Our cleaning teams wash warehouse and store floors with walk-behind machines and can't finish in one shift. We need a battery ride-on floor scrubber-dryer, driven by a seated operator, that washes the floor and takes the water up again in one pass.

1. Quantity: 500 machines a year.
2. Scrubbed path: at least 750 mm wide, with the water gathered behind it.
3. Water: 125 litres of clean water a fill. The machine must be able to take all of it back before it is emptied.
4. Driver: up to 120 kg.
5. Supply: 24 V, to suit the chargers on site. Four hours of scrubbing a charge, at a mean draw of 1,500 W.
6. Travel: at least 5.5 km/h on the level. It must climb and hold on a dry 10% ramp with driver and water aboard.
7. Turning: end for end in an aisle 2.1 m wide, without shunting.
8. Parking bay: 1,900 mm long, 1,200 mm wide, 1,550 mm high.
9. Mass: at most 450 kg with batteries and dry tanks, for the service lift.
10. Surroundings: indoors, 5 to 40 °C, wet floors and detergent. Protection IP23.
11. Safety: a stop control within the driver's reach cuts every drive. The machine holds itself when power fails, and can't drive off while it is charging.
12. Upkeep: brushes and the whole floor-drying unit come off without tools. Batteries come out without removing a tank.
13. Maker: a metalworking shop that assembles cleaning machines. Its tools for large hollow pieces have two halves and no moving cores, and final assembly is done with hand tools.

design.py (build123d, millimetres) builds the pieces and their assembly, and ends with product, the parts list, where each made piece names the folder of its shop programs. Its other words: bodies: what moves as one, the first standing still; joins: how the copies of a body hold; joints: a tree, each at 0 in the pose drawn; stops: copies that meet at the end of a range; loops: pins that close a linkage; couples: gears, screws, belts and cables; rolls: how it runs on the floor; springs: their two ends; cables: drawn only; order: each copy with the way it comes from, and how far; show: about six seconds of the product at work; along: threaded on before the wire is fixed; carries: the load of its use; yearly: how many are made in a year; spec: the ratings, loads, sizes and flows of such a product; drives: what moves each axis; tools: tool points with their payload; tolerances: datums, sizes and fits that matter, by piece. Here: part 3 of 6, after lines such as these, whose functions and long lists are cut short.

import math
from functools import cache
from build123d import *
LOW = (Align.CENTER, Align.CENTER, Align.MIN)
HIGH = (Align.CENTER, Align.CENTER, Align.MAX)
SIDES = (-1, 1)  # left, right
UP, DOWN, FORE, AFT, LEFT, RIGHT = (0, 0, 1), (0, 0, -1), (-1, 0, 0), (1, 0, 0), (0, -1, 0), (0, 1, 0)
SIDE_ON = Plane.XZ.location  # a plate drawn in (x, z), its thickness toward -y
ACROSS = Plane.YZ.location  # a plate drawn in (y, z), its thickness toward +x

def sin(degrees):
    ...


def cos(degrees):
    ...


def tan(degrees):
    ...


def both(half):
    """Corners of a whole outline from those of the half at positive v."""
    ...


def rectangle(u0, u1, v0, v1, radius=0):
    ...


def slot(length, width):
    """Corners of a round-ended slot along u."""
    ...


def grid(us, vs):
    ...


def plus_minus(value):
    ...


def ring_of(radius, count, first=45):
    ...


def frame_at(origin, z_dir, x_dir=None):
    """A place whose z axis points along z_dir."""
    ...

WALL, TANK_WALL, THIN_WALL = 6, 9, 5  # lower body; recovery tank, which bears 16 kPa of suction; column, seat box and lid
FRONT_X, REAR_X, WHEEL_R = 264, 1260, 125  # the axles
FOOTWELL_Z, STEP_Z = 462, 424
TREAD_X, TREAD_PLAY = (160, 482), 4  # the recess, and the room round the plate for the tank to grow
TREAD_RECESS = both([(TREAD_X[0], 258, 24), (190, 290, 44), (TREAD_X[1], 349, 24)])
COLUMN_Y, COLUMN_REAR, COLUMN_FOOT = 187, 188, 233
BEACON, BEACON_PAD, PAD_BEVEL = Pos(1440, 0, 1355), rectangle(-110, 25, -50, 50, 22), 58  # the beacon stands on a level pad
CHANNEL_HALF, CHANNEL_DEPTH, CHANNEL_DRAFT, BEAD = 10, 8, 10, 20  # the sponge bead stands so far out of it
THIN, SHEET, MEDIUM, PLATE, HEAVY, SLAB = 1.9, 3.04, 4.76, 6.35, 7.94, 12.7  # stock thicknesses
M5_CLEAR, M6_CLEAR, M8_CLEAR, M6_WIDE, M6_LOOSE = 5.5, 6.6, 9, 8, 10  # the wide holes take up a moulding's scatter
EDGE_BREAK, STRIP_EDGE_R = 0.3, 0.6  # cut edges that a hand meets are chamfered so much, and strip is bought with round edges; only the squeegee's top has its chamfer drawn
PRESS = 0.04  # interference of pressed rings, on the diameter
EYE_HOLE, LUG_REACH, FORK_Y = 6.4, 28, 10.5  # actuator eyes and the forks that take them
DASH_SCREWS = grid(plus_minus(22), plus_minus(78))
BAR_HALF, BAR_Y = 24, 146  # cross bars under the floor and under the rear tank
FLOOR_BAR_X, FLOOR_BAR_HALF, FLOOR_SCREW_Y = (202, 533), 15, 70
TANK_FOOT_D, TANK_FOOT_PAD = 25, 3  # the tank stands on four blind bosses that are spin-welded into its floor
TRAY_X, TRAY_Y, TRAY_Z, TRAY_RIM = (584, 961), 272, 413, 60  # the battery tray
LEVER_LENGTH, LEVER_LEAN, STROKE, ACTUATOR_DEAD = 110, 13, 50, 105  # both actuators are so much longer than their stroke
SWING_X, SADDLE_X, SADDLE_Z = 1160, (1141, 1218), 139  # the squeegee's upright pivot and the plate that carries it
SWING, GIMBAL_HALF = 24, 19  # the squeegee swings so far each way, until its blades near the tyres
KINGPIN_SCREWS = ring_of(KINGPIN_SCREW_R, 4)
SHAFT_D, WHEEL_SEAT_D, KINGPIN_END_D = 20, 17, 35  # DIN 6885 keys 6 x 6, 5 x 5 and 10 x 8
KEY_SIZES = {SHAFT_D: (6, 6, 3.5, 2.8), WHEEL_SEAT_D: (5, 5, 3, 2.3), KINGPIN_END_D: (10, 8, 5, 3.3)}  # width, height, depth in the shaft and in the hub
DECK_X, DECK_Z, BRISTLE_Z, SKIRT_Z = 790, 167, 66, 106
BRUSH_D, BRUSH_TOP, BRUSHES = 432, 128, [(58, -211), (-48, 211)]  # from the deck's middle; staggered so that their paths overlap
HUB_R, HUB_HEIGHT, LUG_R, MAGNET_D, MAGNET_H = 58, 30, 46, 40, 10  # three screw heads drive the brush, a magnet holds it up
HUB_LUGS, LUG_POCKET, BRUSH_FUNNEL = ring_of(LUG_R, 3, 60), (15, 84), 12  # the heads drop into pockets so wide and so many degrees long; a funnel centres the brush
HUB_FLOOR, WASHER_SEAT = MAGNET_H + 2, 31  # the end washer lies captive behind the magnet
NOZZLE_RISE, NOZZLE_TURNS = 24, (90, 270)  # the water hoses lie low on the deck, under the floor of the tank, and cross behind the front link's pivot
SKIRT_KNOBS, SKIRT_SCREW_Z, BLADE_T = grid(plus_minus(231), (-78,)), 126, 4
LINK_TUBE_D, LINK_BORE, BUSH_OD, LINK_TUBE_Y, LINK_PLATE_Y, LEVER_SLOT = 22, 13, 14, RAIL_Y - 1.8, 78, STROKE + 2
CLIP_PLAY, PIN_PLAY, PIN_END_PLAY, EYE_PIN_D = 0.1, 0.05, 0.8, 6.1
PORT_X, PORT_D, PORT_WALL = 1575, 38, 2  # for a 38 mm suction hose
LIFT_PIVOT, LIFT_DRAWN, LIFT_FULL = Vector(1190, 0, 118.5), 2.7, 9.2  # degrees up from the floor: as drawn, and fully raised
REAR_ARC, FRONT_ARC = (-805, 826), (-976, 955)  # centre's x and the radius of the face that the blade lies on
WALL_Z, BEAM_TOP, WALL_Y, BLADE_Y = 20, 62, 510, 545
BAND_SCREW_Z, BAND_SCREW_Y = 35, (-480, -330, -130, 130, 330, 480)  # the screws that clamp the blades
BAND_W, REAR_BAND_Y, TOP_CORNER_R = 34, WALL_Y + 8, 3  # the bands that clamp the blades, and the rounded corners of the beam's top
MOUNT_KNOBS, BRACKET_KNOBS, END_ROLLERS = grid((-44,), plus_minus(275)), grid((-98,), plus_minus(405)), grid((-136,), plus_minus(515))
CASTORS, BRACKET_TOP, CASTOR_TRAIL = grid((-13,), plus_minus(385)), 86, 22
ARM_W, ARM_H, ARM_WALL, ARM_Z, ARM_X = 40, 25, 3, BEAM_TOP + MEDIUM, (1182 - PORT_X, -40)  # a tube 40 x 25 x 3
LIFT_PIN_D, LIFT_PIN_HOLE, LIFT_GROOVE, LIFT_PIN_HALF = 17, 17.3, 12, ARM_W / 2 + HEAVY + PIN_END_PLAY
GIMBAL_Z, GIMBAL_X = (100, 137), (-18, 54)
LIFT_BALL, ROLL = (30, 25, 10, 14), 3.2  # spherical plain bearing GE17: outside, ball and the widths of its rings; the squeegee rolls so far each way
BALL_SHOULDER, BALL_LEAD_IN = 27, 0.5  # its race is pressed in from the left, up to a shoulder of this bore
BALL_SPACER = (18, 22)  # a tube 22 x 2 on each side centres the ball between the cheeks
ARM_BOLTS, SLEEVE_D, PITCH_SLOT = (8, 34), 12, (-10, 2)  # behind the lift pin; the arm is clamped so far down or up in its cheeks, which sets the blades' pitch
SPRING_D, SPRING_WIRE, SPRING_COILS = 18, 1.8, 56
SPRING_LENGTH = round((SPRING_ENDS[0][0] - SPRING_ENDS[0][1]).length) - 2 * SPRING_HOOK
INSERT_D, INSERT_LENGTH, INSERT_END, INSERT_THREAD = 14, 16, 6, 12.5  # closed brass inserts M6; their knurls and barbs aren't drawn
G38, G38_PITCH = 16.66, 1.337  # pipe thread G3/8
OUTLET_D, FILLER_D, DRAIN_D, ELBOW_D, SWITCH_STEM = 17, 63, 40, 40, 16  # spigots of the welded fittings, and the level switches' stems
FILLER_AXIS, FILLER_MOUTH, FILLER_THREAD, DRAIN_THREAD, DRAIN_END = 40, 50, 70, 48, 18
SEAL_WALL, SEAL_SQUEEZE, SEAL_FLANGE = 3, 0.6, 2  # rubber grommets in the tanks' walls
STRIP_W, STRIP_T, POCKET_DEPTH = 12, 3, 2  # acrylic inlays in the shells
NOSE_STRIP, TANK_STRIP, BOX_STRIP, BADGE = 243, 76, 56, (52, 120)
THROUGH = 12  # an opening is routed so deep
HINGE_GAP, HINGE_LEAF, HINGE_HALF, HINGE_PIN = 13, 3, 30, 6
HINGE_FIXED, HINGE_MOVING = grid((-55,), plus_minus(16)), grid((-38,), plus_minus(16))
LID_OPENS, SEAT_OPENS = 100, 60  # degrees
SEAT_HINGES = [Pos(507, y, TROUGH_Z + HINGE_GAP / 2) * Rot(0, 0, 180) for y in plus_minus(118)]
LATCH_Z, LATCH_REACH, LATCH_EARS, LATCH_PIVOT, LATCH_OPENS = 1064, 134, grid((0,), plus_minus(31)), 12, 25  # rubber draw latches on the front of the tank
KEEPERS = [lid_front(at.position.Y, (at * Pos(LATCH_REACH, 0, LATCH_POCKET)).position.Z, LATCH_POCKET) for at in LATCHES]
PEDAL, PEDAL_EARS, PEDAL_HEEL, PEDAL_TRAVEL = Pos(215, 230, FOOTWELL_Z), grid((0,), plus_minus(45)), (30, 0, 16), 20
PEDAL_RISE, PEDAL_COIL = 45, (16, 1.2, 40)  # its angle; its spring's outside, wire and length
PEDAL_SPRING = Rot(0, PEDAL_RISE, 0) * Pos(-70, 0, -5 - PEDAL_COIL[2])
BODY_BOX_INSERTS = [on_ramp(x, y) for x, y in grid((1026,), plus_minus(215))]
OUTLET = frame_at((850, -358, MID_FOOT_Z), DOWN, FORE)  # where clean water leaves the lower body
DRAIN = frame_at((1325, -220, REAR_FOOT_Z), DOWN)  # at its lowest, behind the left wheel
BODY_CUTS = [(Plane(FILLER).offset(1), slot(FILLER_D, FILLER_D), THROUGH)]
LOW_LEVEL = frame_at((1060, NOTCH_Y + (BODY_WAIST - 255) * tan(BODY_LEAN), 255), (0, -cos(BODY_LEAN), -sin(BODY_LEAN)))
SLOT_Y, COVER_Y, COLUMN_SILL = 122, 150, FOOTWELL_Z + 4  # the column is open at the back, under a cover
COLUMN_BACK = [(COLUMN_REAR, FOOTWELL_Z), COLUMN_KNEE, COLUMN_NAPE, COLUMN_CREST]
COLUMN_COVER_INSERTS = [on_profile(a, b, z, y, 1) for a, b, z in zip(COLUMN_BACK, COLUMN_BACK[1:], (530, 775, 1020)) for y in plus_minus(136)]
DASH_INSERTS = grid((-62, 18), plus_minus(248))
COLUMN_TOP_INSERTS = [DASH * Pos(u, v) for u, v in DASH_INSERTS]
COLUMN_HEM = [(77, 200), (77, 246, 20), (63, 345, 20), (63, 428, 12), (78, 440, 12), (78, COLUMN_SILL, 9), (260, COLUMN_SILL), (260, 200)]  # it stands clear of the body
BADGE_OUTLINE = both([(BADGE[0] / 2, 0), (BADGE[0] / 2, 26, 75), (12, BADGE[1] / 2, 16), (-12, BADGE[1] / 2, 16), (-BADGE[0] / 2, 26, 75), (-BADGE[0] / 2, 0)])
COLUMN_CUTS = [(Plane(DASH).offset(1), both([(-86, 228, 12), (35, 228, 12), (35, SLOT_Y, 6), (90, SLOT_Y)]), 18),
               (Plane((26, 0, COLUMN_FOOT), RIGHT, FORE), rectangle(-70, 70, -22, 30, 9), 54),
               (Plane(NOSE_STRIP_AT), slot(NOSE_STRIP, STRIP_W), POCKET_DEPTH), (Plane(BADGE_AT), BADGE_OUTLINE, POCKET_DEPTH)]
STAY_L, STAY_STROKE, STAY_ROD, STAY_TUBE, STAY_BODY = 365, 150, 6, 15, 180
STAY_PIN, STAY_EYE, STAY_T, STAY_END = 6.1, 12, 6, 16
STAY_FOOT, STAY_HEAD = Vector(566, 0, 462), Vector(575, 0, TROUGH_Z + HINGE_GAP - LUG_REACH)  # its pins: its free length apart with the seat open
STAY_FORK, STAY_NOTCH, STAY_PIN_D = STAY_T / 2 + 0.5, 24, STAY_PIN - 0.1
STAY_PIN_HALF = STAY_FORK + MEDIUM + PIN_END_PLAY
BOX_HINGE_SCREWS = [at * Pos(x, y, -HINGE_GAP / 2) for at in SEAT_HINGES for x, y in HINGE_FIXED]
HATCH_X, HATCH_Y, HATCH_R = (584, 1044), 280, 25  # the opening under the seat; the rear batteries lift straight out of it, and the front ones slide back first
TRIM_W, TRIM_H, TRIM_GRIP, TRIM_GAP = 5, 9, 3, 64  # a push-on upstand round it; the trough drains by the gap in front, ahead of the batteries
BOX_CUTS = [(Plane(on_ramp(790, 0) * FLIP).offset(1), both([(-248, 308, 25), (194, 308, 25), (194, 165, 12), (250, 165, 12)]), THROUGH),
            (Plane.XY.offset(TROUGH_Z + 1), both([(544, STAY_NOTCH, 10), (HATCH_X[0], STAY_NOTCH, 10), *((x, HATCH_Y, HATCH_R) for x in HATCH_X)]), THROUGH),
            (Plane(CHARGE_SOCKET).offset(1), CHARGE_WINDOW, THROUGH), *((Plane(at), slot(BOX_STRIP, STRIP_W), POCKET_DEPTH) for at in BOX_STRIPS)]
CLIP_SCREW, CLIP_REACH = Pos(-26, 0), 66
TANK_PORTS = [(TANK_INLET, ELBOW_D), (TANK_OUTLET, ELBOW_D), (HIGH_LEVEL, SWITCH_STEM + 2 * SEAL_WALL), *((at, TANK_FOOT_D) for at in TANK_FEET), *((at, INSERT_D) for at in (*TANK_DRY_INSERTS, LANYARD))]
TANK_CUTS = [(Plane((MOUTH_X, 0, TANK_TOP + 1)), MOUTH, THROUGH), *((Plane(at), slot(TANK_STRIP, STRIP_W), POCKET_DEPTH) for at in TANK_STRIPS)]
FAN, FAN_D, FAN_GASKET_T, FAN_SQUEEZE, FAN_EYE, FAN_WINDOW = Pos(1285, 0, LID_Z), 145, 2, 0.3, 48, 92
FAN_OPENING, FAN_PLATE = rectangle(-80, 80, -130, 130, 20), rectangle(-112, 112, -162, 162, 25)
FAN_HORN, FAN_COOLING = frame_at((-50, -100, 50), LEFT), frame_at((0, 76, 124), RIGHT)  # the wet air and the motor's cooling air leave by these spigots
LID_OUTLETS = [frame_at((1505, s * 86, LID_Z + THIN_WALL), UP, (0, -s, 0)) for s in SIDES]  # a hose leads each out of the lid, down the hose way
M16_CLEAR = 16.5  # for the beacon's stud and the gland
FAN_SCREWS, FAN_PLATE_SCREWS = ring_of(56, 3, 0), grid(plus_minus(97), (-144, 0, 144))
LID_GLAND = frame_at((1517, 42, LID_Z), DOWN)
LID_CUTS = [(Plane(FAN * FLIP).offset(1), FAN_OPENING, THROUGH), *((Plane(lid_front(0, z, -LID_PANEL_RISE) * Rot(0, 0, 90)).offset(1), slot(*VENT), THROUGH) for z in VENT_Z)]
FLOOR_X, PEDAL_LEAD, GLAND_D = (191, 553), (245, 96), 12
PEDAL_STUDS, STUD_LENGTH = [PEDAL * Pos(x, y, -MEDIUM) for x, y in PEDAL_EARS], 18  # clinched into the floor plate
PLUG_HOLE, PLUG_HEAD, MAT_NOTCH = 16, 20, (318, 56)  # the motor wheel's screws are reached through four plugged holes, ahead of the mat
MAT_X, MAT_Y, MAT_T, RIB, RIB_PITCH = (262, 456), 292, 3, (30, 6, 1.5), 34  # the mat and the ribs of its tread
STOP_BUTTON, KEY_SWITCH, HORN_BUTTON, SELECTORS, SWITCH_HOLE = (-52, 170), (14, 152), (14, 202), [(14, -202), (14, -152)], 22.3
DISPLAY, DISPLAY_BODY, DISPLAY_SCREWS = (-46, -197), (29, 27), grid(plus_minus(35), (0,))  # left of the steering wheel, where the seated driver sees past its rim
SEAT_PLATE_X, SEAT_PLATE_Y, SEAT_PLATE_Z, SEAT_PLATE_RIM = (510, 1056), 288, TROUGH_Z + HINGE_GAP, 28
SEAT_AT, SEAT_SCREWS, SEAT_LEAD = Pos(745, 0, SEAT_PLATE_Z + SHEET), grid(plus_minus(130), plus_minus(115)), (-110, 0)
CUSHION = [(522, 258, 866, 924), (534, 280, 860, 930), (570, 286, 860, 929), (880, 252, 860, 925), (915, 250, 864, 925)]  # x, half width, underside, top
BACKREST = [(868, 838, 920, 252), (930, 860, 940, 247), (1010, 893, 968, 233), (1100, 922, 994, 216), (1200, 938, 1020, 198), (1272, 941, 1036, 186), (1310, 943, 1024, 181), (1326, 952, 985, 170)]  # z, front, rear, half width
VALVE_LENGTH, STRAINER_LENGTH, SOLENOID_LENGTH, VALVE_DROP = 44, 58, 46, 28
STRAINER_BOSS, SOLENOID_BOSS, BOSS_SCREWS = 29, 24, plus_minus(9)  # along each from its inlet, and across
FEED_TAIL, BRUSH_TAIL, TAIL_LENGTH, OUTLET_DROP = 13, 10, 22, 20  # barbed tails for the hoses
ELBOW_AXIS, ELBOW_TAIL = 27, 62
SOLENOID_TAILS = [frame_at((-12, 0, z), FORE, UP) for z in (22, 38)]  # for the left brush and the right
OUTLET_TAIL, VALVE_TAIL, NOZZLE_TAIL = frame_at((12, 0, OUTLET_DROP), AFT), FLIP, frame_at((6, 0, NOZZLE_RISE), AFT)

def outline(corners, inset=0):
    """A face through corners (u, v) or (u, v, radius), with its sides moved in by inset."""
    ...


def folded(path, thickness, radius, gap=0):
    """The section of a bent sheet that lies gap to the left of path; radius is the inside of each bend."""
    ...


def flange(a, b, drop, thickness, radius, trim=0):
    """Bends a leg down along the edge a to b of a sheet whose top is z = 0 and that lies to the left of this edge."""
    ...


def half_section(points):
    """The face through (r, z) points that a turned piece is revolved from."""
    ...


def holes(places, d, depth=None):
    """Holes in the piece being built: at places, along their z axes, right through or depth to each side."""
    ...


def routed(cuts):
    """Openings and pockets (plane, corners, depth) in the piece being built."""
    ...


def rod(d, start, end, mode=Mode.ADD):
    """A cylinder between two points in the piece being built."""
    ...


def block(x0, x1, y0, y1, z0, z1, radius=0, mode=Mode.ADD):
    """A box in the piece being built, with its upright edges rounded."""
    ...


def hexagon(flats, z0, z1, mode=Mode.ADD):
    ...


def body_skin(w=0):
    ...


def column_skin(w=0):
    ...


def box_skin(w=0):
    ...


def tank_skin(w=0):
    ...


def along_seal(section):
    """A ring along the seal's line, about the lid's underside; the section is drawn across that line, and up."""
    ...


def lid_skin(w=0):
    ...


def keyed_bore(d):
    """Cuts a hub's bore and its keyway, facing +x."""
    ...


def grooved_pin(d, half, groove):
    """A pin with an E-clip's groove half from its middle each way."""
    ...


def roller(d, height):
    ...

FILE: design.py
@cache
def make_brush_motor_shaft():
    shoulder, (width, high, deep, _) = BRUSH_TOP + HUB_HEIGHT - DECK_Z, KEY_SIZES[SHAFT_D]
    end = BRUSH_TOP + HUB_FLOOR + 0.5 - DECK_Z
    with BuildPart() as shaft:
        revolve(half_section([(0, end), (SHAFT_D / 2 - 0.5, end), (SHAFT_D / 2, end + 0.5), (SHAFT_D / 2, shoulder), (12.5, shoulder), (12.5, 10.1), (16, 10.1), (16, 49.9), (0, 49.9)]), Axis.Z)
        block(0, SHAFT_D / 2 + high - deep, -width / 2, width / 2, end + 1, shoulder - 1)  # its key
        holes([(0, 0, end)], 8, 20)
    return shaft.part


@cache
def make_brush_hub():
    with BuildPart() as hub:
        revolve(half_section([(MAGNET_D / 2 + 0.1, 0), (HUB_R - 1, 0), (HUB_R, 1), (HUB_R, 15), (HUB_R - 1, 16), (32, 16), (32, HUB_HEIGHT - 1), (31, HUB_HEIGHT), (SHAFT_D / 2 + 0.5, HUB_HEIGHT), (SHAFT_D / 2, HUB_HEIGHT - 0.5), (SHAFT_D / 2, HUB_FLOOR), (WASHER_SEAT / 2, HUB_FLOOR),
                              (WASHER_SEAT / 2, MAGNET_H), (MAGNET_D / 2 + 0.1, MAGNET_H)]), Axis.Z)
        keyed_bore(SHAFT_D)
        holes(HUB_LUGS, 8)
    return hub.part


@cache
def make_ring_magnet():
    with BuildPart() as magnet:
        Cylinder(MAGNET_D / 2, MAGNET_H, align=LOW)
        holes([(0, 0)], 20)
    return magnet.part


@cache
def make_disc_brush():
    """z = 0 is its back; water runs from the gutter through six holes. A push of 60 N on its rim peels it off the magnet."""
    back, tips = SKIRT_Z - BRUSH_TOP, BRISTLE_Z - BRUSH_TOP
    with BuildPart() as brush:
        revolve(half_section([(9, 0), (HUB_R + 0.3, 0), (HUB_R + 0.3, 2), (HUB_R + BRUSH_FUNNEL, BRUSH_FUNNEL), (75, BRUSH_FUNNEL), (78, 0), (82, -8), (112, -8), (116, 0), (200, 0, 5), (200, back), (196, back), (BRUSH_D / 2, tips), (112, tips), (118, back), (9, back)]), Axis.Z)
        with BuildSketch():
            with PolarLocations(0, 3, 60):
                SlotArc(Edge.make_circle(LUG_R, start_angle=-LUG_POCKET[1] / 2, end_angle=LUG_POCKET[1] / 2), LUG_POCKET[0])
        extrude(amount=-10, mode=Mode.SUBTRACT)
        holes(ring_of(97, 6, 30), 16)
        with Locations(*[Rot(0, 0, 7.5 * k) * Pos(165, 0, tips) for k in range(48)]):
            Box(130, 3, 2 * (back - tips) - 4, mode=Mode.SUBTRACT)
    return brush.part


@cache
def make_actuator():
    """The rear eye is the origin, its pin lies along y, the motor at -x."""
    mouth = ACTUATOR_DEAD + STROKE - 22
    with BuildPart() as case:
        extrude(Plane.XZ * outline([(-10, 15), (-10, -10, 10), (10, -10, 10), (10, 15)]), amount=10, both=True)
        block(-60, 22, -22, 22, 14, 44, 22)
        revolve(half_section([(10.15, 44), (16.5, 44), (16.5, mouth - 14), (18, mouth - 14), (18, mouth, 2), (10.15, mouth)]), Axis.Z)
        rod(34, (-38, 0, 44), (-38, 0, 102))
        holes([SIDE_ON], EYE_HOLE)
    return case.part


@cache
def make_actuator_rod():
    """Its eye is the origin."""
    with BuildPart() as part:
        revolve(half_section([(0, 44 - ACTUATOR_DEAD - STROKE), (10, 44 - ACTUATOR_DEAD - STROKE), (10, 8), (8, 10), (0, 10)]), Axis.Z)
        holes([SIDE_ON], EYE_HOLE)
    return part.part


# ---------------------------------------------------------------- squeegee
def arc_point(arc, y, out=0):
    return Vector(arc[0] + math.sqrt((arc[1] + out) ** 2 - y ** 2), y)


def arc_strip(arc, out0, out1, half, z0, z1, edge_r=0):
    """Adds a rolled strip from out0 to out1 beyond the arc, reaching to y = half on the arc."""
    spread = math.degrees(math.asin(half / arc[1]))
    section = Pos(arc[0], 0, 0) * Rot(0, 0, -spread) * half_section(rectangle(arc[1] + out0, arc[1] + out1, z0, z1, edge_r))
    revolve(section, Axis((arc[0], 0, 0), (0, 0, 1)), 2 * spread)


def band_screws(arc, out):
    """Places on the arc, pointing away from the suction chamber."""
    ways = [(arc_point(arc, y) - (arc[0], 0)).normalized() for y in BAND_SCREW_Y]
    return [frame_at(Vector(arc[0], 0, BAND_SCREW_Z) + way * (arc[1] + out), way * math.copysign(1, out)) for way in ways]


def rolled(arc, out0, out1, half, z0, z1, hole, notches=0, edge_r=0):
    with BuildPart() as strip:
        arc_strip(arc, out0, out1, half, z0, z1, edge_r)
        holes(band_screws(arc, 1), hole, 12)
        for k in range(notches):  # water passes under the front blade
            at = arc_point(arc, 0.8 * half * (2 * k / (notches - 1) - 1))
            with Locations(frame_at(at, at - (arc[0], 0), (0, 0, 1))):
                Box(16, 6, 20, mode=Mode.SUBTRACT)
    return strip.part


@cache
def make_rear_wall():
    return rolled(REAR_ARC, -MEDIUM, 0, WALL_Y, WALL_Z, BEAM_TOP - PLATE, 5)


@cache
def make_front_wall():
    return rolled(FRONT_ARC, 0, MEDIUM, WALL_Y, WALL_Z, BEAM_TOP - PLATE, 5)


@cache
def make_rear_blade():
    return rolled(REAR_ARC, 0, BLADE_T, BLADE_Y, 0, BEAM_TOP - PLATE - 0.5, M5_CLEAR)


@cache
def make_front_blade():
    return rolled(FRONT_ARC, -BLADE_T, 0, WALL_Y + 12, 0, BEAM_TOP - PLATE - 0.5, M5_CLEAR, 8)


@cache
def make_rear_band():
    return rolled(REAR_ARC, BLADE_T, BLADE_T + THIN, REAR_BAND_Y, WALL_Z, WALL_Z + BAND_W, M5_CLEAR, edge_r=STRIP_EDGE_R)


@cache
def make_front_band():
    return rolled(FRONT_ARC, -BLADE_T - THIN, -BLADE_T, WALL_Y, WALL_Z, WALL_Z + BAND_W, M5_CLEAR, edge_r=STRIP_EDGE_R)


def crescent(half, front, rear):
    """The face between the two arcs, each moved out so far, to y = half."""
    with BuildSketch(mode=Mode.PRIVATE) as face:
        with BuildLine():
            fore = ThreePointArc(*(arc_point(FRONT_ARC, y, -front) for y in (-half, 0, half)))
            aft = ThreePointArc(*(arc_point(REAR_ARC, y, rear) for y in (-half, 0, half)))
            Line(fore @ 0, aft @ 0)
            Line(fore @ 1, aft @ 1)
        make_face()
    return face.sketch


@cache
def squeegee_plate():
    """The top of the beam with its edges still square."""
    with BuildPart() as plate:
        with BuildSketch(Plane.XY.offset(BEAM_TOP)) as face:
            add(crescent(END_ROLLERS[1][1], 8, 8))
            with Locations(*END_ROLLERS):
                Circle(24)
            fillet(face.vertices(), TOP_CORNER_R)
        extrude(amount=-PLATE)
        holes([(0, 0)], PORT_D - 2 * PORT_WALL)
        holes([*MOUNT_KNOBS, *BRACKET_KNOBS], 6)
        holes(END_ROLLERS, 10)
    return plate.part


@cache
def make_squeegee_top():
    with BuildPart() as top:
        add(squeegee_plate())
        chamfer([edge for face in top.faces().filter_by(Plane.XY) for edge in face.outer_wire().edges()], EDGE_BREAK)
    return top.part


@cache
def make_suction_port():
    with BuildPart() as port:
        Cylinder(PORT_D / 2, 50, align=LOW)
        holes([(0, 0)], PORT_D - 2 * PORT_WALL)
    return port.part


@cache
def make_squeegee_mount():
    """Its slots open to the rear, so that the squeegee breaks away when it is caught."""
    (x, y), root = MOUNT_KNOBS[1], -28
    with BuildPart() as mount:
        extrude(outline(both([(root, 60, 12), (10, 100, 30), (x + 20, y, 10), (x + 12, y + 24, 8), (x - 24, y + 24, 10), (-44, 170, 150), (-42, 90, 40), (-100, 34, 12)])), amount=MEDIUM)
        for _, v in MOUNT_KNOBS:
            extrude(Pos(x + 30 - M6_CLEAR / 2, v) * outline(slot(60, M6_CLEAR)), amount=MEDIUM, mode=Mode.SUBTRACT)
    return mount.part


@cache
def make_squeegee_arm():
    with BuildPart() as arm:
        with BuildSketch(Plane.YZ):
            RectangleRounded(ARM_W, ARM_H, 2 * ARM_WALL)
            RectangleRounded(ARM_W - 2 * ARM_WALL, ARM_H - 2 * ARM_WALL, ARM_WALL, mode=Mode.SUBTRACT)
        extrude(amount=ARM_X[1] - ARM_X[0])
        holes([Pos(LIFT_PIVOT.X - PORT_X - ARM_X[0] + x, 0, 0) * SIDE_ON for x in ARM_BOLTS], SLEEVE_D + 0.2)
    return arm.part


@cache
def make_arm_sleeve():
    return ring(M8_CLEAR, SLEEVE_D, ARM_W)


@cache
def make_arm_cheek():
    """The origin is the lift pin."""
    middle, (low, high) = ARM_Z + ARM_H / 2 - LIFT_PIVOT.Z, PITCH_SLOT
    with BuildPart() as cheek:
        extrude(outline([(-6, middle + low - 13, 6), (48, middle + low - 13, 6), (48, -14, 6), (13, 17, 16), (-17, 17, 17), (-17, -16, 10)]), amount=HEAVY)
        holes([(0, 0)], LIFT_PIN_HOLE)
        for x in ARM_BOLTS:
            extrude(Pos(x, middle + (low + high) / 2) * Rot(0, 0, 90) * outline(slot(high - low + M8_CLEAR, M8_CLEAR)), amount=HEAVY, mode=Mode.SUBTRACT)
    return cheek.part


@cache
def make_gimbal_block():
    """The origin lies on the swing axis, at the height of the lift pin."""
    seat, floor = (LIFT_BALL[0] - PRESS / 2) / 2, -LIFT_BALL[2] / 2
    bore = [(0, -GIMBAL_HALF), (BALL_SHOULDER / 2, -GIMBAL_HALF), (BALL_SHOULDER / 2, floor), (seat, floor), (seat, GIMBAL_HALF - BALL_LEAD_IN), (seat + BALL_LEAD_IN, GIMBAL_HALF), (0, GIMBAL_HALF)]
    with BuildPart() as gimbal:
        block(*GIMBAL_X, -GIMBAL_HALF, GIMBAL_HALF, *(z - LIFT_PIVOT.Z for z in GIMBAL_Z))
        holes([Pos()], BUSH_OD)
        revolve(Pos(LIFT_PIVOT.X - SWING_X, 0, 0) * SIDE_ON * half_section(bore), Axis((LIFT_PIVOT.X - SWING_X, 0, 0), LEFT), mode=Mode.SUBTRACT)
    return gimbal.part


@cache
def make_lift_ball_race():
    outside, ball, width, _ = LIFT_BALL
    with BuildPart() as race:
        Cylinder(outside / 2, width)
        chamfer(race.edges().filter_by(GeomType.CIRCLE), 0.4)
        Sphere(ball / 2 + 0.02, mode=Mode.SUBTRACT)
    return race.part


@cache
def make_lift_ball():
    outside, ball, _, width = LIFT_BALL
    with BuildPart() as inner:
        Sphere(ball / 2)
        Cylinder(outside / 2, width, mode=Mode.INTERSECT)
        holes([(0, 0)], LIFT_PIN_D)
    return inner.part


@cache
def make_ball_spacer():
    return ring(*BALL_SPACER, (ARM_W - LIFT_BALL[3]) / 2 - 0.1)


@cache
def make_lift_pin():
    return grooved_pin(LIFT_PIN_D - PIN_PLAY, LIFT_PIN_HALF, LIFT_GROOVE)


@cache
def make_castor_bracket():
    """The origin is its knob's hole, on the top of the beam; it reaches along +x."""
    reach, rise = math.dist(BRACKET_KNOBS[0], CASTORS[0]), BRACKET_TOP - BEAM_TOP
    with BuildPart() as bracket:
        extrude(Plane.XZ * folded([(-14, 0), (40, 0), (62, rise - MEDIUM), (reach + 17, rise - MEDIUM)], MEDIUM, 5), amount=16, both=True)
        holes([(0, 0)], M6_CLEAR)
        holes([(reach, 0)], M8_CLEAR)
    return bracket.part


@cache
def make_end_roller():
    return roller(66, 15.5)


@cache
def make_castor_stem():
    """z = 0 is the floor."""
    with BuildPart() as stem:
        revolve(half_section([(0, 61.6), (8.5, 61.6), (8.5, 63.6), (6, 63.6), (6, 66), (18, 66), (18, 70, 2), (4, 70), (4, 94.4), (3.4, 95), (0, 95)]), Axis.Z)
    return stem.part


@cache
def make_castor_fork():
    with BuildPart() as fork:
        rod(36, (0, 0, 63.8), (0, 0, 65.8))
        for y in (-11, 13):
            extrude(Plane.XZ.offset(-y) * outline([(-12, 64), (CASTOR_TRAIL - 6, 17, 6), (CASTOR_TRAIL + 10, 17, 6), (12, 64)]), amount=2)
        rod(6, (CASTOR_TRAIL, -15, 25), (CASTOR_TRAIL, 15, 25))
        holes([(0, 0, 65)], 12.2, 3)
    return fork.part


@cache
def make_castor_wheel():
    with BuildPart() as wheel:
        revolve(half_section([(3.1, -10.8), (7, -10.8), (7, -5), (18, -5), (18, -9), (25, -9, 4), (25, 9, 4), (18, 9), (18, 5), (7, 5), (7, 10.8), (3.1, 10.8)]), Axis.Z)
    return wheel.part

@cache
def make_centring_spring():
    with BuildPart() as spring:
        Cylinder(SPRING_D / 2, SPRING_LENGTH, align=LOW)
        holes([(0, 0)], SPRING_D - 2 * SPRING_WIRE)
    return spring.part


# ---------------------------------------------------------------- the mouldings
@cache
def make_lower_body():
    with BuildPart() as body:
        add(body_skin())
        add(body_skin(WALL), mode=Mode.SUBTRACT)
        routed(BODY_CUTS)
        holes([OUTLET], OUTLET_D, THROUGH)
        holes([DRAIN], DRAIN_D, THROUGH)
        holes([LOW_LEVEL], SWITCH_STEM + 2 * SEAL_WALL, THROUGH)
    return body.part


@cache
def make_column():
    with BuildPart() as column:
        add(column_skin())
        add(column_skin(THIN_WALL), mode=Mode.SUBTRACT)
        extrude(Plane.XZ * outline(COLUMN_HEM), amount=250, both=True, mode=Mode.SUBTRACT)
        extrude(Plane.XZ * folded(COLUMN_BACK, 30, 0, -15), amount=SLOT_Y, both=True, mode=Mode.SUBTRACT)
        routed(COLUMN_CUTS)
        holes(COLUMN_TOP_INSERTS, INSERT_D, 8)
    return column.part


@cache
def make_seat_box():
    with BuildPart() as box:
        add(box_skin())
        add(box_skin(THIN_WALL), mode=Mode.SUBTRACT)
        routed(BOX_CUTS)
        holes([*BOX_HINGE_SCREWS, *BODY_BOX_INSERTS], M6_LOOSE, THROUGH)
    return box.part


@cache
def make_recovery_tank():
    with BuildPart() as tank:
        add(tank_skin())
        add(tank_skin(TANK_WALL), mode=Mode.SUBTRACT)
        routed(TANK_CUTS)
        for at, d in TANK_PORTS:
            holes([at], d, THROUGH)
    return tank.part


@cache
def make_lid():
    with BuildPart() as lid:
        add(lid_skin())
        add(lid_skin(THIN_WALL), mode=Mode.SUBTRACT)
        routed(LID_CUTS)
        holes([BEACON, LID_GLAND], M16_CLEAR, 8)
        holes(KEEPERS, INSERT_D, 8)
        holes(LID_OUTLETS, PORT_D + 2 * SEAL_WALL, 8)
    return lid.part


def inlay(corners):
    # Acrylic, pressed into a flame-treated pocket; the bonding tape for polyethylene on its back isn't drawn
    with BuildPart() as strip:
        extrude(outline(corners, -0.04), amount=STRIP_T)
    return strip.part


@cache
def make_nose_strip():
    return inlay(slot(NOSE_STRIP, STRIP_W))


@cache
def make_tank_strip():
    return inlay(slot(TANK_STRIP, STRIP_W))


@cache
def make_box_strip():
    return inlay(slot(BOX_STRIP, STRIP_W))


@cache
def make_nose_plate():
    return inlay(BADGE_OUTLINE)


@cache
def make_lid_gasket():
    """z = 0 is the lid's underside; its foot is squeezed into the channel."""
    foot, lip = CHANNEL_HALF + 0.4, CHANNEL_HALF + 0.4 + CHANNEL_DEPTH * tan(CHANNEL_DRAFT)
    with BuildPart() as gasket:
        add(along_seal(outline([(foot, CHANNEL_DEPTH, 2), (-foot, CHANNEL_DEPTH, 2), (-lip, 0), (-lip, 8 - BEAD), (-4, -BEAD), (4, -BEAD), (lip, 8 - BEAD), (lip, 0)])))
    return gasket.part


@cache
def make_hatch_trim():
    """z = 0 is the floor of the seat's trough."""
    edge = rectangle(*HATCH_X, -HATCH_Y, HATCH_Y, HATCH_R)
    with BuildPart() as trim:
        extrude(Pos(0, 0, TRIM_H) * (outline(edge, -TRIM_W) - outline(edge, TRIM_GRIP)), amount=-TRIM_H - THIN_WALL - TRIM_GRIP)
        extrude(outline(edge, -TRIM_W - 1) - outline(edge), amount=-THIN_WALL, mode=Mode.SUBTRACT)  # its channel grips the edge
        block(HATCH_X[0] - 10, HATCH_X[0] + 10, -TRIM_GAP, TRIM_GAP, -20, 20, mode=Mode.SUBTRACT)
    return trim.part


def fan_disc(thickness):
    with BuildPart() as disc:
        extrude(outline(FAN_PLATE), amount=thickness)
        holes([(0, 0)], FAN_WINDOW)
        holes([*FAN_SCREWS, *FAN_PLATE_SCREWS], M6_CLEAR)
    return disc.part


@cache
def make_fan_plate():
    return fan_disc(SHEET)


@cache
def make_fan_gasket():
    return fan_disc(FAN_GASKET_T)


# ---------------------------------------------------------------- driver's place
@cache
def make_floor_plate():
    """z = 0 is its top face."""
    front, rear = FLOOR_X
    with BuildPart() as plate:
        with BuildSketch():
            add(outline(TREAD_RECESS, TREAD_PLAY))
            add(outline(rectangle(TREAD_X[1] - 20, rear, -BAR_Y, BAR_Y, 6)))
            add(outline(rectangle(0, front, -COLUMN_Y, COLUMN_Y, 10)), mode=Mode.SUBTRACT)
        extrude(amount=-MEDIUM)
        holes([PEDAL_LEAD], GLAND_D)
        holes(grid(FLOOR_BAR_X, plus_minus(FLOOR_SCREW_Y)), M6_CLEAR)
        holes([(at.position.X, at.position.Y) for at in PEDAL_STUDS], 6)
        holes([(FRONT_X + x, y) for x, y in KINGPIN_SCREWS], PLUG_HOLE)
    return plate.part


@cache
def make_floor_plug():
    # Its ribs stand 0.3 proud; drawn as fitted
    with BuildPart() as plug:
        revolve(half_section([(0, -1), (PLUG_HOLE / 2 - 2, -1), (PLUG_HOLE / 2 - 2, -8), (PLUG_HOLE / 2 - 0.7, -8), (PLUG_HOLE / 2 + 0.1, -6), (PLUG_HOLE / 2 + 0.1, 0), (PLUG_HEAD / 2, 0), (PLUG_HEAD / 2, 1.5, 1), (0, 1.5)]), Axis.Z)
    return plug.part


@cache
def make_tread_mat():
    half, (length, width, high), (notch, side) = (MAT_X[1] - MAT_X[0]) / 2, RIB, (MAT_NOTCH[0] - sum(MAT_X) / 2, MAT_NOTCH[1])
    ribs = [(RIB_PITCH * (i - 2), RIB_PITCH * (j - 7.5), 45 + 90 * (i + j)) for i in range(5) for j in range(16)]
    with BuildPart() as mat:
        extrude(outline(both([(notch, side, 14), (-half, side, 14), (-half, MAT_Y, 14), (half, MAT_Y, 14)])), amount=MAT_T)
        with BuildSketch(Plane.XY.offset(MAT_T)):
            with Locations(*[Pos(x, y) * Rot(0, 0, turn) for x, y, turn in ribs if x > notch + length / 2 or abs(y) > side + length / 2]):
                SlotOverall(length, width)
        extrude(amount=high)
    return mat.part


@cache
def make_column_cover():
    """The origin lies at the heel of its foot."""
    (x0, z0), foot = COLUMN_BACK[0], FLOOR_BAR_X[0] + 14
    path = [(x - x0, z - z0) for x, z in (*COLUMN_BACK[::-1], (foot, FOOTWELL_Z))]
    with BuildPart() as cover:
        extrude(Plane.XZ * folded(path, THIN, 3), amount=COVER_Y, both=True)
        holes([Pos(-x0, 0, -z0) * at for at in COLUMN_COVER_INSERTS], M6_WIDE, 5)
        holes(grid((FLOOR_BAR_X[0] - x0,), plus_minus(FLOOR_SCREW_Y)), M6_CLEAR, 5)
    return cover.part


@cache
def make_dash():
    with BuildPart() as dash:
        extrude(outline(both([(-100, 262, 22), (52, 262, 18), (52, COVER_Y + 14, 8), (67, COVER_Y, 6)])), amount=SHEET)
        holes([(0, 0)], 44)
        holes([STOP_BUTTON, KEY_SWITCH, HORN_BUTTON, *SELECTORS], SWITCH_HOLE)
        holes(DASH_SCREWS, M6_CLEAR)
        holes(DASH_INSERTS, M6_WIDE)
        holes([(DISPLAY[0] + u, DISPLAY[1] + v) for u, v in DISPLAY_SCREWS], 3)
        extrude(Pos(*DISPLAY) * outline(rectangle(*plus_minus(DISPLAY_BODY[0]), *plus_minus(DISPLAY_BODY[1]), 2), -0.5), amount=SHEET, mode=Mode.SUBTRACT)
    return dash.part


@cache
def make_seat_plate():
    """Drawn upside down, about the middle of the seat's screws."""
    (front, rear), bend = (x - SEAT_AT.position.X for x in SEAT_PLATE_X), 2 * SHEET
    with BuildPart() as plate:
        extrude(outline(both([(front, SEAT_PLATE_Y - bend, 30), (rear - bend, SEAT_PLATE_Y - bend, 4)])), amount=-SHEET)
        flange((front + 60, -SEAT_PLATE_Y), (rear - bend - 8, -SEAT_PLATE_Y), SEAT_PLATE_RIM, SHEET, SHEET)
        flange((rear - bend - 8, SEAT_PLATE_Y), (front + 60, SEAT_PLATE_Y), SEAT_PLATE_RIM, SHEET, SHEET)
        flange((rear, bend + 14 - SEAT_PLATE_Y), (rear, SEAT_PLATE_Y - bend - 14), SEAT_PLATE_RIM, SHEET, SHEET)
        holes(SEAT_SCREWS, M8_CLEAR)
        holes([SEAT_LEAD], 20)
        holes([tuple((at * Pos(x, y)).position - SEAT_AT.position)[:2] for at in SEAT_HINGES for x, y in HINGE_MOVING], M6_CLEAR)
    return plate.part


@cache
def make_stay_post():
    """The origin is the gas spring's lower pin; its back is welded to the battery tray."""
    back, foot = TRAY_X[0] - STAY_FOOT.X, TRAY_Z + 12 - STAY_FOOT.Z
    with BuildPart() as post:
        extrude(outline([(back, foot), (back, 11, 8), (-11, 11, 10), (-11, -11, 10), (back - 11, -24, 8), (back - 11, foot, 4)]), amount=MEDIUM)
        holes([(0, 0)], EYE_HOLE)
    return post.part


@cache
def make_stay_pin():
    return grooved_pin(STAY_PIN_D, STAY_PIN_HALF, 5)


def stay_eye(x, way):
    """A flat eye at x, its neck pointing along way."""
    with BuildPart() as eye:
        Cylinder(STAY_EYE / 2, STAY_T)
        with Locations((way * (STAY_END - 3) / 2, 0, 0)):
            Box(STAY_END - 3, 0.8 * STAY_EYE, STAY_T)
        with Locations(Location((way * (STAY_END - 1.5), 0, 0), (0, 90, 0))):
            Cylinder(0.45 * STAY_EYE, 3)
        Cylinder(STAY_PIN / 2, STAY_T, mode=Mode.SUBTRACT)
    return eye.part.moved(Location((x, 0, 0)))


@cache
def make_gas_spring_tube():
    with BuildPart() as tube:
        with Locations(Location((STAY_END, 0, 0), (0, 90, 0))):
            Cylinder(STAY_TUBE / 2, STAY_BODY, align=LOW)
        fillet(tube.faces().sort_by(Axis.X)[0].edges(), 0.2 * STAY_TUBE)
        fillet(tube.faces().sort_by(Axis.X)[-1].edges(), 0.1 * STAY_TUBE)
        with Locations(Location((STAY_END + STAY_BODY - 0.6 * STAY_TUBE, 0, 0), (0, 90, 0))):
            Torus(STAY_TUBE / 2 + 0.6, 1.2, mode=Mode.SUBTRACT)
        with Locations(Location((STAY_END + STAY_BODY, 0, 0), (0, 90, 0))):
            Cylinder(STAY_ROD / 2 + 0.1, STAY_BODY - 6, align=HIGH, mode=Mode.SUBTRACT)
        add(stay_eye(0, 1))
    return tube.part


@cache
def make_gas_spring_rod():
    with BuildPart() as piston:
        with Locations(Location((STAY_L - STAY_END, 0, 0), (0, 90, 0))):
            Cylinder(STAY_ROD / 2, STAY_L - 2 * STAY_END - 8 - STAY_STROKE, align=HIGH)
        add(stay_eye(STAY_L, -1))
    return piston.part


@cache
def make_seat():
    """The origin lies on the seat plate."""
    # Its slide rails are drawn locked, in one piece with it
    home = SEAT_AT.inverse()
    with BuildPart() as seat:
        loft([home * Pos(x, 0, 0) * ACROSS * outline([(-half, low, 10), (half, low, 10), (half, top, 16), (half - 40, top, 60), (110, top - 24, 250), (-110, top - 24, 250), (40 - half, top, 60), (-half, top, 16)]) for x, half, low, top in CUSHION], ruled=True)
        loft([home * Pos(0, 0, z) * outline(both([(front + (rear - front) * 0.4, half * 0.42, 20), (front, half - 34, 30), (front, half, 12), (rear, half, 16)])) for z, front, rear, half in BACKREST], ruled=True)
        extrude(Plane.XZ * outline([(-160, 0), (165, 0), (165, 76), (-95, 76), (-160, 14)]), amount=190, both=True)  # slide rails and pan
        holes(SEAT_SCREWS, 8, 18)
    return seat.part


@cache
def make_pedal_base():
    x, _, z = PEDAL_HEEL
    with BuildPart() as base:
        block(-12, 12, -55, 55, 0, 4, 10)
        block(-72, 42, -36, 36, 0, 4, 8)
        seat = [(Pos(PEDAL_HEEL) * PEDAL_SPRING * Pos(u, 0, 0)).position for u in plus_minus(14)]
        extrude(Plane.XZ * outline([(seat[0].X, 4), (seat[1].X + 20, 4), (seat[1].X, seat[1].Z), (seat[0].X, seat[0].Z)]), amount=22, both=True)  # Hall sensor, and the spring's seat
        for y in (-30, 36):
            extrude(Plane.XZ.offset(-y) * outline([(x - 11, 4), (x + 11, 4), (x + 11, z + 10, 10), (x - 11, z + 10, 10)]), amount=6)
        rod(8, (x, -36, z), (x, 36, z))
        holes(PEDAL_EARS, M6_CLEAR)
    return base.part


@cache
def make_pedal():
    """The origin is its hinge; it reaches along -x."""
    with BuildPart() as pedal:
        block(-165, -14, -38, 38, -5, 7, 10)
        block(-20, 0, -29.5, 29.5, -5, 7)
        rod(20, (0, -29.5, 0), (0, 29.5, 0))
        with Locations(*[(-34 - 16 * k, 0, 7) for k in range(8)]):
            Box(5, 62, 3)
        holes([SIDE_ON], 8.2)
    return pedal.part


@cache
def make_pedal_spring():
    return ring(PEDAL_COIL[0] - 2 * PEDAL_COIL[1], PEDAL_COIL[0], PEDAL_COIL[2])


@cache
def make_switch_body():
    """For a 22 mm hole; z = 0 is the dash's face."""
    with BuildPart() as body:
        revolve(half_section([(0, -18), (11, -18), (11, 0), (15, 0), (15, 9, 1.5), (8.1, 9), (8.1, -4), (0, -4)]), Axis.Z)
    return body.part


@cache
def make_stop_button():
    with BuildPart() as head:
        revolve(half_section([(0, 1), (8, 1), (8, 15), (15, 16, 2), (20, 22), (20, 30, 6), (0, 32)]), Axis.Z)
    return head.part


@cache
def make_horn_button():
    with BuildPart() as head:
        revolve(half_section([(0, 0), (8, 0), (8, 14, 2), (0, 14)]), Axis.Z)
    return head.part


@cache
def make_switch_key():
    with BuildPart() as key:
        rod(16, (0, 0, -4), (0, 0, 10))
        extrude(Plane.YZ * outline(both([(10, 4), (14, 4), (16, 11, 3), (31, 11, 6)])).rotate(Axis.Z, 90), amount=1.2, both=True)
    return key.part


@cache
def make_selector_knob():
    with BuildPart() as knob:
        rod(16, (0, 0, -4), (0, 0, 12))
        block(-14, 14, -3.5, 3.5, 10, 24, 3)
    return knob.part


@cache
def make_switch_nut():
    with BuildPart() as nut:
        hexagon(26, -4, 0)
        holes([(0, 0)], 22)
    return nut.part


@cache
def make_contact_block():
    """z = 0 is the dash's face."""
    with BuildPart() as contacts:
        block(-15, 15, -17, 17, -22, -12, 3)
        block(-10, 10, -20, 20, -47, -22, 1)
        holes([(0, 0, -12)], 22, 6)
    return contacts.part


@cache
def make_display():
    with BuildPart() as display:
        block(-40, 40, -31, 31, 0, 3, 5)
        block(*plus_minus(DISPLAY_BODY[0]), *plus_minus(DISPLAY_BODY[1]), -24, 0, 2)
        block(-27, 13, -22, 22, 2.2, 3, 1, Mode.SUBTRACT)
        for y in plus_minus(13):  # keys: less water, more water
            block(17, 29, y - 9, y + 9, 3, 4, 2)
        holes(DISPLAY_SCREWS, 3.4)
    return display.part


# ---------------------------------------------------------------- hinges, latches and fittings of the tanks
def knuckle_steps(start, end, near, far):
    """Cuts a sector, between two angles from upright, out of both ends of a hinge's knuckle."""
    wedge = outline([(0, 0), *((7 * sin(a), 7 * cos(a)) for a in (start + (end - start) * k / 6 for k in range(7)))])
    for y in (near, -far):
        extrude(Plane.XZ.offset(y) * wedge, amount=far - near, mode=Mode.SUBTRACT)


def fixed_leaf(opens):
    """The pin lies along y, the leaf reaches along -x; the other leaf's dogs stop in its knuckles."""
    under = -HINGE_GAP / 2
    with BuildPart() as leaf:
        block(-70, -8, -HINGE_HALF, HINGE_HALF, under, under + HINGE_LEAF, 3)
        for s in SIDES:
            block(-12, 0, *sorted((s * 15, s * HINGE_HALF)), under, under + HINGE_LEAF)
            rod(12, (0, s * 15, 0), (0, s * HINGE_HALF, 0))
        knuckle_steps(-50, 45 + opens, 15, 21)
        holes([SIDE_ON], HINGE_PIN)
        holes(HINGE_FIXED, M6_CLEAR)
    return leaf.part


@cache
def make_tank_leaf():
    return fixed_leaf(LID_OPENS)


@cache
def make_box_leaf():
    return fixed_leaf(SEAT_OPENS)


@cache
def make_moving_leaf():
    top = HINGE_GAP / 2
    with BuildPart() as leaf:
        block(-52, -8, -HINGE_HALF, HINGE_HALF, top - HINGE_LEAF, top, 3)
        block(-12, 0, -14.8, 14.8, top - HINGE_LEAF, top)
        rod(12, (0, -20.8, 0), (0, 20.8, 0))
        knuckle_steps(45, 315, 14.8, 21)
        holes([SIDE_ON], HINGE_PIN + 0.1)
        holes(HINGE_MOVING, M6_CLEAR)
    return leaf.part


@cache
def make_hinge_pin():
    # Its grooves stand 0.2 proud under the head; drawn as fitted
    with BuildPart() as pin:
        revolve(half_section([(0, -HINGE_HALF), (2.4, -HINGE_HALF), (HINGE_PIN / 2, 1 - HINGE_HALF), (HINGE_PIN / 2, HINGE_HALF), (5, HINGE_HALF), (5, HINGE_HALF + 2.5, 1.5), (0, HINGE_HALF + 2.5)]), Axis.Z)
    return pin.part


@cache
def make_latch_base():
    with BuildPart() as base:
        block(-18, 14, -39, 39, 0, 2, 6)
        for y in (-20.3, 22.3):
            extrude(Plane.XZ.offset(-y) * outline([(-9, 2), (9, 2), (9, LATCH_PIVOT + 8, 8), (-9, LATCH_PIVOT + 8, 8)]), amount=2)
        rod(4, (0, -21, LATCH_PIVOT), (0, 21, LATCH_PIVOT))
        holes(LATCH_EARS, M6_CLEAR)
    return base.part


@cache
def make_latch_strap():
    """It is stretched onto its keeper, and its heel stops on the base when it is pulled off."""
    heel = (LATCH_PIVOT - 2 - 4 * cos(LATCH_OPENS)) / sin(LATCH_OPENS)
    with BuildPart() as strap:
        extrude(Pos(0, 0, LATCH_PIVOT - 4) * outline(both([(-heel, 20), (84, 20, 20), (96, 17, 20), (LATCH_REACH + 20, 17, 8)])), amount=8)
        block(14, 76, -11, 11, LATCH_PIVOT + 1.5, LATCH_PIVOT + 4, 4, Mode.SUBTRACT)
        holes([Pos(0, 0, LATCH_PIVOT) * SIDE_ON], 4.2)
        holes([(LATCH_REACH - 1.5, 0)], 10)
    return strap.part


@cache
def make_latch_keeper():
    with BuildPart() as keeper:
        revolve(half_section([(0, -9), (3, -9), (3, 0), (5, 0), (5, 17), (6.5, 19, 1.5), (5, 23, 2), (0, 23)]), Axis.Z)
        hexagon(16, 0, 8)
    return keeper.part


def elbow(spigot, flange):
    """z = 0 is the face of its flange, and its tail points along -x."""
    with BuildPart() as part:
        revolve(half_section([(0, spigot[0][1]), *spigot, (flange, 0), (flange, 4), (20, 4), (20, ELBOW_AXIS + 21, 14), (0, ELBOW_AXIS + 21)]), Axis.Z)
        rod(PORT_D, (0, 0, ELBOW_AXIS), (-ELBOW_TAIL, 0, ELBOW_AXIS))
        rod(32, (0, 0, spigot[0][1]), (0, 0, ELBOW_AXIS + 3), Mode.SUBTRACT)
        rod(30, (0, 0, ELBOW_AXIS), (-ELBOW_TAIL, 0, ELBOW_AXIS), Mode.SUBTRACT)
    return part.part


def barb(end):
    return [(PORT_D / 2 - 1, end), (PORT_D / 2 + 0.5, end + 4.5), (PORT_D / 2, end + 5.8)]


@cache
def make_hose_elbow():
    """It is pushed through a grommet in the lid."""
    return elbow([*barb(-18), (PORT_D / 2, 0)], 25)


@cache
def make_tank_elbow():
    """It is welded to the tank; the barb at its inner end takes the basket."""
    return elbow([*barb(-24), (PORT_D / 2, -TANK_WALL), (ELBOW_D / 2, -TANK_WALL), (ELBOW_D / 2, 0)], 23)


@cache
def make_tank_foot():
    """z = 0 is the underside of the tank's floor."""
    # Its brass insert is drawn in one with it
    with BuildPart() as foot:
        revolve(half_section([(0, -16), (TANK_FOOT_D / 2, -16, 5), (TANK_FOOT_D / 2, 0), (20, 0), (20, TANK_FOOT_PAD), (0, TANK_FOOT_PAD)]), Axis.Z)
        holes([(0, 0, TANK_FOOT_PAD)], 6, INSERT_THREAD)
    return foot.part


@cache
def make_tank_grommet(stem):
    """z = 0 is the tank's wall; the stem that is pushed through squeezes it."""
    bore, neck = stem / 2 - SEAL_SQUEEZE, stem / 2 + SEAL_WALL
    with BuildPart() as grommet:
        revolve(half_section([(bore, -9), (neck - 0.5, -9), (neck, -8), (neck, 0), (neck + 5, 0), (neck + 5, SEAL_FLANGE, 1), (bore, SEAL_FLANGE)]), Axis.Z)
    return grommet.part


@cache
def make_hose_cuff():
    """z = 0 is the end of the spigot that it is stretched over; the hose screws into its other end."""
    r = PORT_D / 2
    with BuildPart() as cuff:
        revolve(half_section([(r - 1, -26), (r + 3.5, -26, 1), (r + 3.5, 20, 2), (r, 20), (r, 0), (r - 1, 0)]), Axis.Z)
    return cuff.part


@cache
def make_debris_basket():
    """It snaps over the barb of the inlet's spigot; x points up."""
    with BuildPart() as basket:
        block(-130, 30, -50, 50, -104, -12)
        block(-128, 30, -48, 48, -102, -18, mode=Mode.SUBTRACT)
        holes([(0, 0, -12)], PORT_D + 0.2, 8)
        with Locations(*[(-128, 12 * k - 42, -60) for k in range(8)]):
            Box(130, 6, 72, mode=Mode.SUBTRACT)
    return basket.part


@cache
def make_hose_clip():
    with BuildPart() as clip:
        block(-36, 10, -14, 14, 0, 3, 5)
        block(-10, 10, -7, 7, 3, CLIP_REACH - 22)
        rod(54, (-10, 0, CLIP_REACH), (10, 0, CLIP_REACH))
        rod(46, (-10, 0, CLIP_REACH), (10, 0, CLIP_REACH), Mode.SUBTRACT)
        block(-10, 10, -22.3, 22.3, CLIP_REACH + 2, CLIP_REACH + 30, mode=Mode.SUBTRACT)
        holes([CLIP_SCREW], M6_CLEAR, 4)
    return clip.part


@cache
def make_drain_cuff():
    # Its screw cap is drawn in one with it
    with BuildPart() as cuff:
        revolve(half_section([(PORT_D / 2, -47), (21, -47), (23, -30), (23, 10.2), (28, 10.2), (28, 32), (22, 48, 4), (0, 48), (0, 42), (PORT_D / 2, 42)]), Axis.Z)
    return cuff.part


@cache
def make_filler_neck():
    """z = 0 is the tank's wall; the mouth points along +x."""
    r = FILLER_THREAD / 2
    with BuildPart() as neck:
        revolve(half_section([(0, -WALL), (FILLER_D / 2, -WALL), (FILLER_D / 2, 0), (r + 2, 0), (r + 2, 4), (r - 1, 4), (r - 1, FILLER_AXIS + r + 1, 26), (0, FILLER_AXIS + r + 1)]), Axis.Z)
        rod(FILLER_THREAD, (0, 0, FILLER_AXIS), (FILLER_MOUTH, 0, FILLER_AXIS))
        rod(FILLER_D - 6, (0, 0, -WALL), (0, 0, FILLER_AXIS + 4), Mode.SUBTRACT)
        rod(FILLER_THREAD - 9, (0, 0, FILLER_AXIS), (FILLER_MOUTH, 0, FILLER_AXIS), Mode.SUBTRACT)
    return neck.part


def screw_cap(d, vent=0):
    """z = 0 lies on the end of its neck."""
    with BuildPart() as cap:
        revolve(half_section([(vent, 0), (d / 2, 0), (d / 2, -12), (d / 2 + 4, -12), (d / 2 + 4, 4, 2), (vent, 4)]), Axis.Z)
    return cap.part


@cache
def make_filler_cap():
    return screw_cap(FILLER_THREAD, 1)


@cache
def make_drain_neck():
    """z = 0 is the tank's floor."""
    bore = DRAIN_D / 2 - 3
    with BuildPart() as neck:
        revolve(half_section([(bore, -WALL), (DRAIN_D / 2, -WALL), (DRAIN_D / 2, 0), (DRAIN_THREAD / 2 + 3, 0), (DRAIN_THREAD / 2 + 3, 3), (DRAIN_THREAD / 2, 3), (DRAIN_THREAD / 2, DRAIN_END), (bore, DRAIN_END)]), Axis.Z)
    return neck.part


@cache
def make_drain_cap():
    return screw_cap(DRAIN_THREAD)


@cache
def make_level_switch():
    with BuildPart() as switch:
        revolve(half_section([(0, -62), (7, -62, 2), (7, -28), (3, -28), (3, -16), (7, -16), (SWITCH_STEM / 2 + 0.5, -13), (SWITCH_STEM / 2, -12), (SWITCH_STEM / 2, 0), (6, 0), (6, 14), (0, 14)]), Axis.Z)
        hexagon(22, 0, 6)
    return switch.part


def barbed_tail(at, d, bore, back=12):
    """Adds a tail for a hose of bore d along a place's z axis; its own bore reaches so far back."""
    axis, r, end = Axis(at.position, Plane(at).z_dir), d / 2 + 0.5, TAIL_LENGTH
    revolve(at * half_section([(0, -4), (r, -4), (r, end - 9), (r - 0.7, end - 6), (r, end - 6), (r - 0.9, end), (0, end)]), axis)
    revolve(at * half_section(rectangle(0, bore / 2, -back, end)), axis, mode=Mode.SUBTRACT)


@cache
def make_hose_clamp(d):
    # The hose's end is drawn in one with it
    with BuildPart() as clamp:
        Cylinder(d / 2 + 2.5, 7, align=LOW)
        block(-2, 2, 0, d / 2 + 5, 0, 7, 1)  # its pinched ear
        holes([(0, 0)], d + 1)
    return clamp.part


@cache
def make_outlet_elbow():
    """z = 0 is the tank's floor; the tail points along +x."""
    with BuildPart() as elbow:
        rod(OUTLET_D, (0, 0, -6), (0, 0, 0))
        revolve(half_section([(0, 0), (12, 0), (12, OUTLET_DROP + 12, 4), (0, OUTLET_DROP + 12)]), Axis.Z)
        barbed_tail(OUTLET_TAIL, FEED_TAIL, 9)
        rod(11, (0, 0, -6), (0, 0, OUTLET_DROP + 5), Mode.SUBTRACT)
    return elbow.part


def pipe_body(length, boss):
    """Adds a G3/8 fitting along z, from its male end's shoulder, and the boss that it hangs by, toward +y."""
    rod(G38, (0, 0, -9), (0, 0, 0))
    hexagon(22, 0, 9)
    rod(24, (0, 0, 9), (0, 0, length))
    block(-15, 15, 0, VALVE_DROP, boss - 6, boss + 6)


def pipe_holes(end, boss):
    rod(11, (0, 0, -9), (0, 0, end), Mode.SUBTRACT)
    for x in BOSS_SCREWS:
        rod(5, (x, VALVE_DROP, boss), (x, VALVE_DROP - 10, boss), Mode.SUBTRACT)


@cache
def make_shut_off_valve():
    """z = 0 is the shoulder of its hose tail."""
    # Its lever turns a quarter; drawn open, in one piece
    with BuildPart() as valve:
        Cylinder(12, VALVE_LENGTH, align=LOW)
        rod(10, (8, 0, 20), (20, 0, 20))
        block(18, 23, -5, 5, 2, 38, 2)
        barbed_tail(VALVE_TAIL, FEED_TAIL, 9)
        rod(9, (0, 0, 0), (0, 0, VALVE_LENGTH), Mode.SUBTRACT)
        rod(G38, (0, 0, VALVE_LENGTH - 10), (0, 0, VALVE_LENGTH), Mode.SUBTRACT)
    return valve.part


@cache
def make_strainer():
    with BuildPart() as strainer:
        pipe_body(STRAINER_LENGTH, STRAINER_BOSS)
        revolve(Pos(0, 0, STRAINER_BOSS) * ACROSS * half_section([(0, 0), (18, 0), (18, 22), (16, 22), (16, 66, 6), (0, 66)]), Axis((0, 0, STRAINER_BOSS), (1, 0, 0)))
        pipe_holes(STRAINER_LENGTH, STRAINER_BOSS)
        rod(G38, (0, 0, STRAINER_LENGTH - 10), (0, 0, STRAINER_LENGTH), Mode.SUBTRACT)
    return strainer.part


@cache
def make_solenoid_valve():
    with BuildPart() as valve:
        pipe_body(SOLENOID_LENGTH, SOLENOID_BOSS)
        block(8, 50, -15, 15, 10, 36, 3)
        for at in SOLENOID_TAILS:
            barbed_tail(at, BRUSH_TAIL, 7)
        pipe_holes(SOLENOID_LENGTH - 3, SOLENOID_BOSS)
    return valve.part


@cache
def make_hose_tail():
    """An elbow; z = 0 is the top of the deck pan, and its tail points along +x."""
    with BuildPart() as tail:
        revolve(half_section([(0, -13), (5, -13), (5, 0), (6, 0), (6, NOZZLE_RISE + 7, 1.5), (0, NOZZLE_RISE + 7)]), Axis.Z)
        hexagon(14, 0, 6)
        barbed_tail(NOZZLE_TAIL, BRUSH_TAIL, 6.4, 6)
        rod(6.5, (0, 0, -13), (0, 0, NOZZLE_RISE + 3.5), Mode.SUBTRACT)
    return tail.part


@cache
def make_fan_housing():
    """z = 0 is its inlet face. The wet air leaves by the horn; the motor has a fan of its own, which draws through the slots and blows out by the upper spigot."""
    r = FAN_D / 2
    with BuildPart() as fan:
        revolve(half_section([(0, 0), (r, 0, 5), (r, 82, 5), (44, 82), (44, 150, 4), (30, 152), (30, 168, 4), (0, 168)]), Axis.Z)
        for d, mode in ((PORT_D, Mode.ADD), (PORT_D - 4, Mode.SUBTRACT)):
            for spigot in (FAN_HORN, FAN_COOLING):
                rod(d, spigot.position, (spigot.position.X, 0, spigot.position.Z), mode)
        revolve(half_section([(0, 0), (FAN_EYE / 2, 0), (FAN_EYE / 2, 11), (r - 3, 11), (r - 3, 76), (5.1, 76), (5.1, 96), (26, 96), (26, 140), (5.1, 140), (5.1, 160), (0, 160)]), Axis.Z, mode=Mode.SUBTRACT)
        with Locations(*[Rot(0, 0, 180 + 45 * k) * Pos(36, 0, 106) for k in range(5)]):
            Box(24, 10, 18, mode=Mode.SUBTRACT)
        holes(FAN_SCREWS, 6, 10)
    return fan.part


@cache
def make_fan_rotor():
    with BuildPart() as rotor:
        rod(10, (0, 0, 18), (0, 0, 159.9))
        rod(50, (0, 0, 96.1), (0, 0, 139.9))
        for z in (26, 46, 66):  # three stages
            rod(130, (0, 0, z), (0, 0, z + 1.5))
            with Locations(*[Rot(0, 0, 45 * k) * Pos(42, 0, z - 4) * Rot(0, 0, 35) for k in range(8)]):
                Box(42, 1.2, 8)
    return rotor.part


@cache
def make_float_cage():
    """It hangs under the fan plate; a full tank lifts the ball against the fan's eye."""
    bore = FAN_WINDOW / 2
    with BuildPart() as cage:
        revolve(half_section([(bore, 0), (66, 0), (66, -3), (bore + 3, -3), (bore + 3, -150, 6), (0, -150), (0, -147), (bore, -147, 3)]), Axis.Z)
        with Locations(*[Rot(0, 0, 22.5 * k) * Pos(bore + 1, 0, -78) for k in range(16)]):
            Box(10, 9, 116, mode=Mode.SUBTRACT)
        holes(FAN_SCREWS, M6_CLEAR)
    return cage.part


@cache
def make_float_ball():
    # It rises with the water; drawn at rest in its cage
    with BuildPart() as ball:
        Sphere(40)
    return ball.part


@cache
def make_beacon():
    with BuildPart() as beacon:
        block(-24, 24, -47, 47, 0, 10, 22)
        rod(16, (0, 0, -14), (0, 0, 0))
        holes([(0, 0, -14)], 8, 16)
        loft([Pos(0, 0, z) * outline(rectangle(-x, x, -y, y, x - 1)) for z, x, y in ((10, 23, 45), (30, 23, 45), (44, 18, 32), (52, 9, 24))], ruled=True)
    return beacon.part

@cache
def make_gland_nut():
    with BuildPart() as nut:
        hexagon(22, 0, 4)
        holes([(0, 0)], 16)
    return nut.part


@cache
def make_cable_gland():
    with BuildPart() as gland:
        revolve(half_section([(0, -9), (8, -9), (8, 0), (9, 0), (9, 16, 3), (0, 16)]), Axis.Z)
        hexagon(20, 0, 5)
        holes([(0, 0)], 11)
    return gland.part
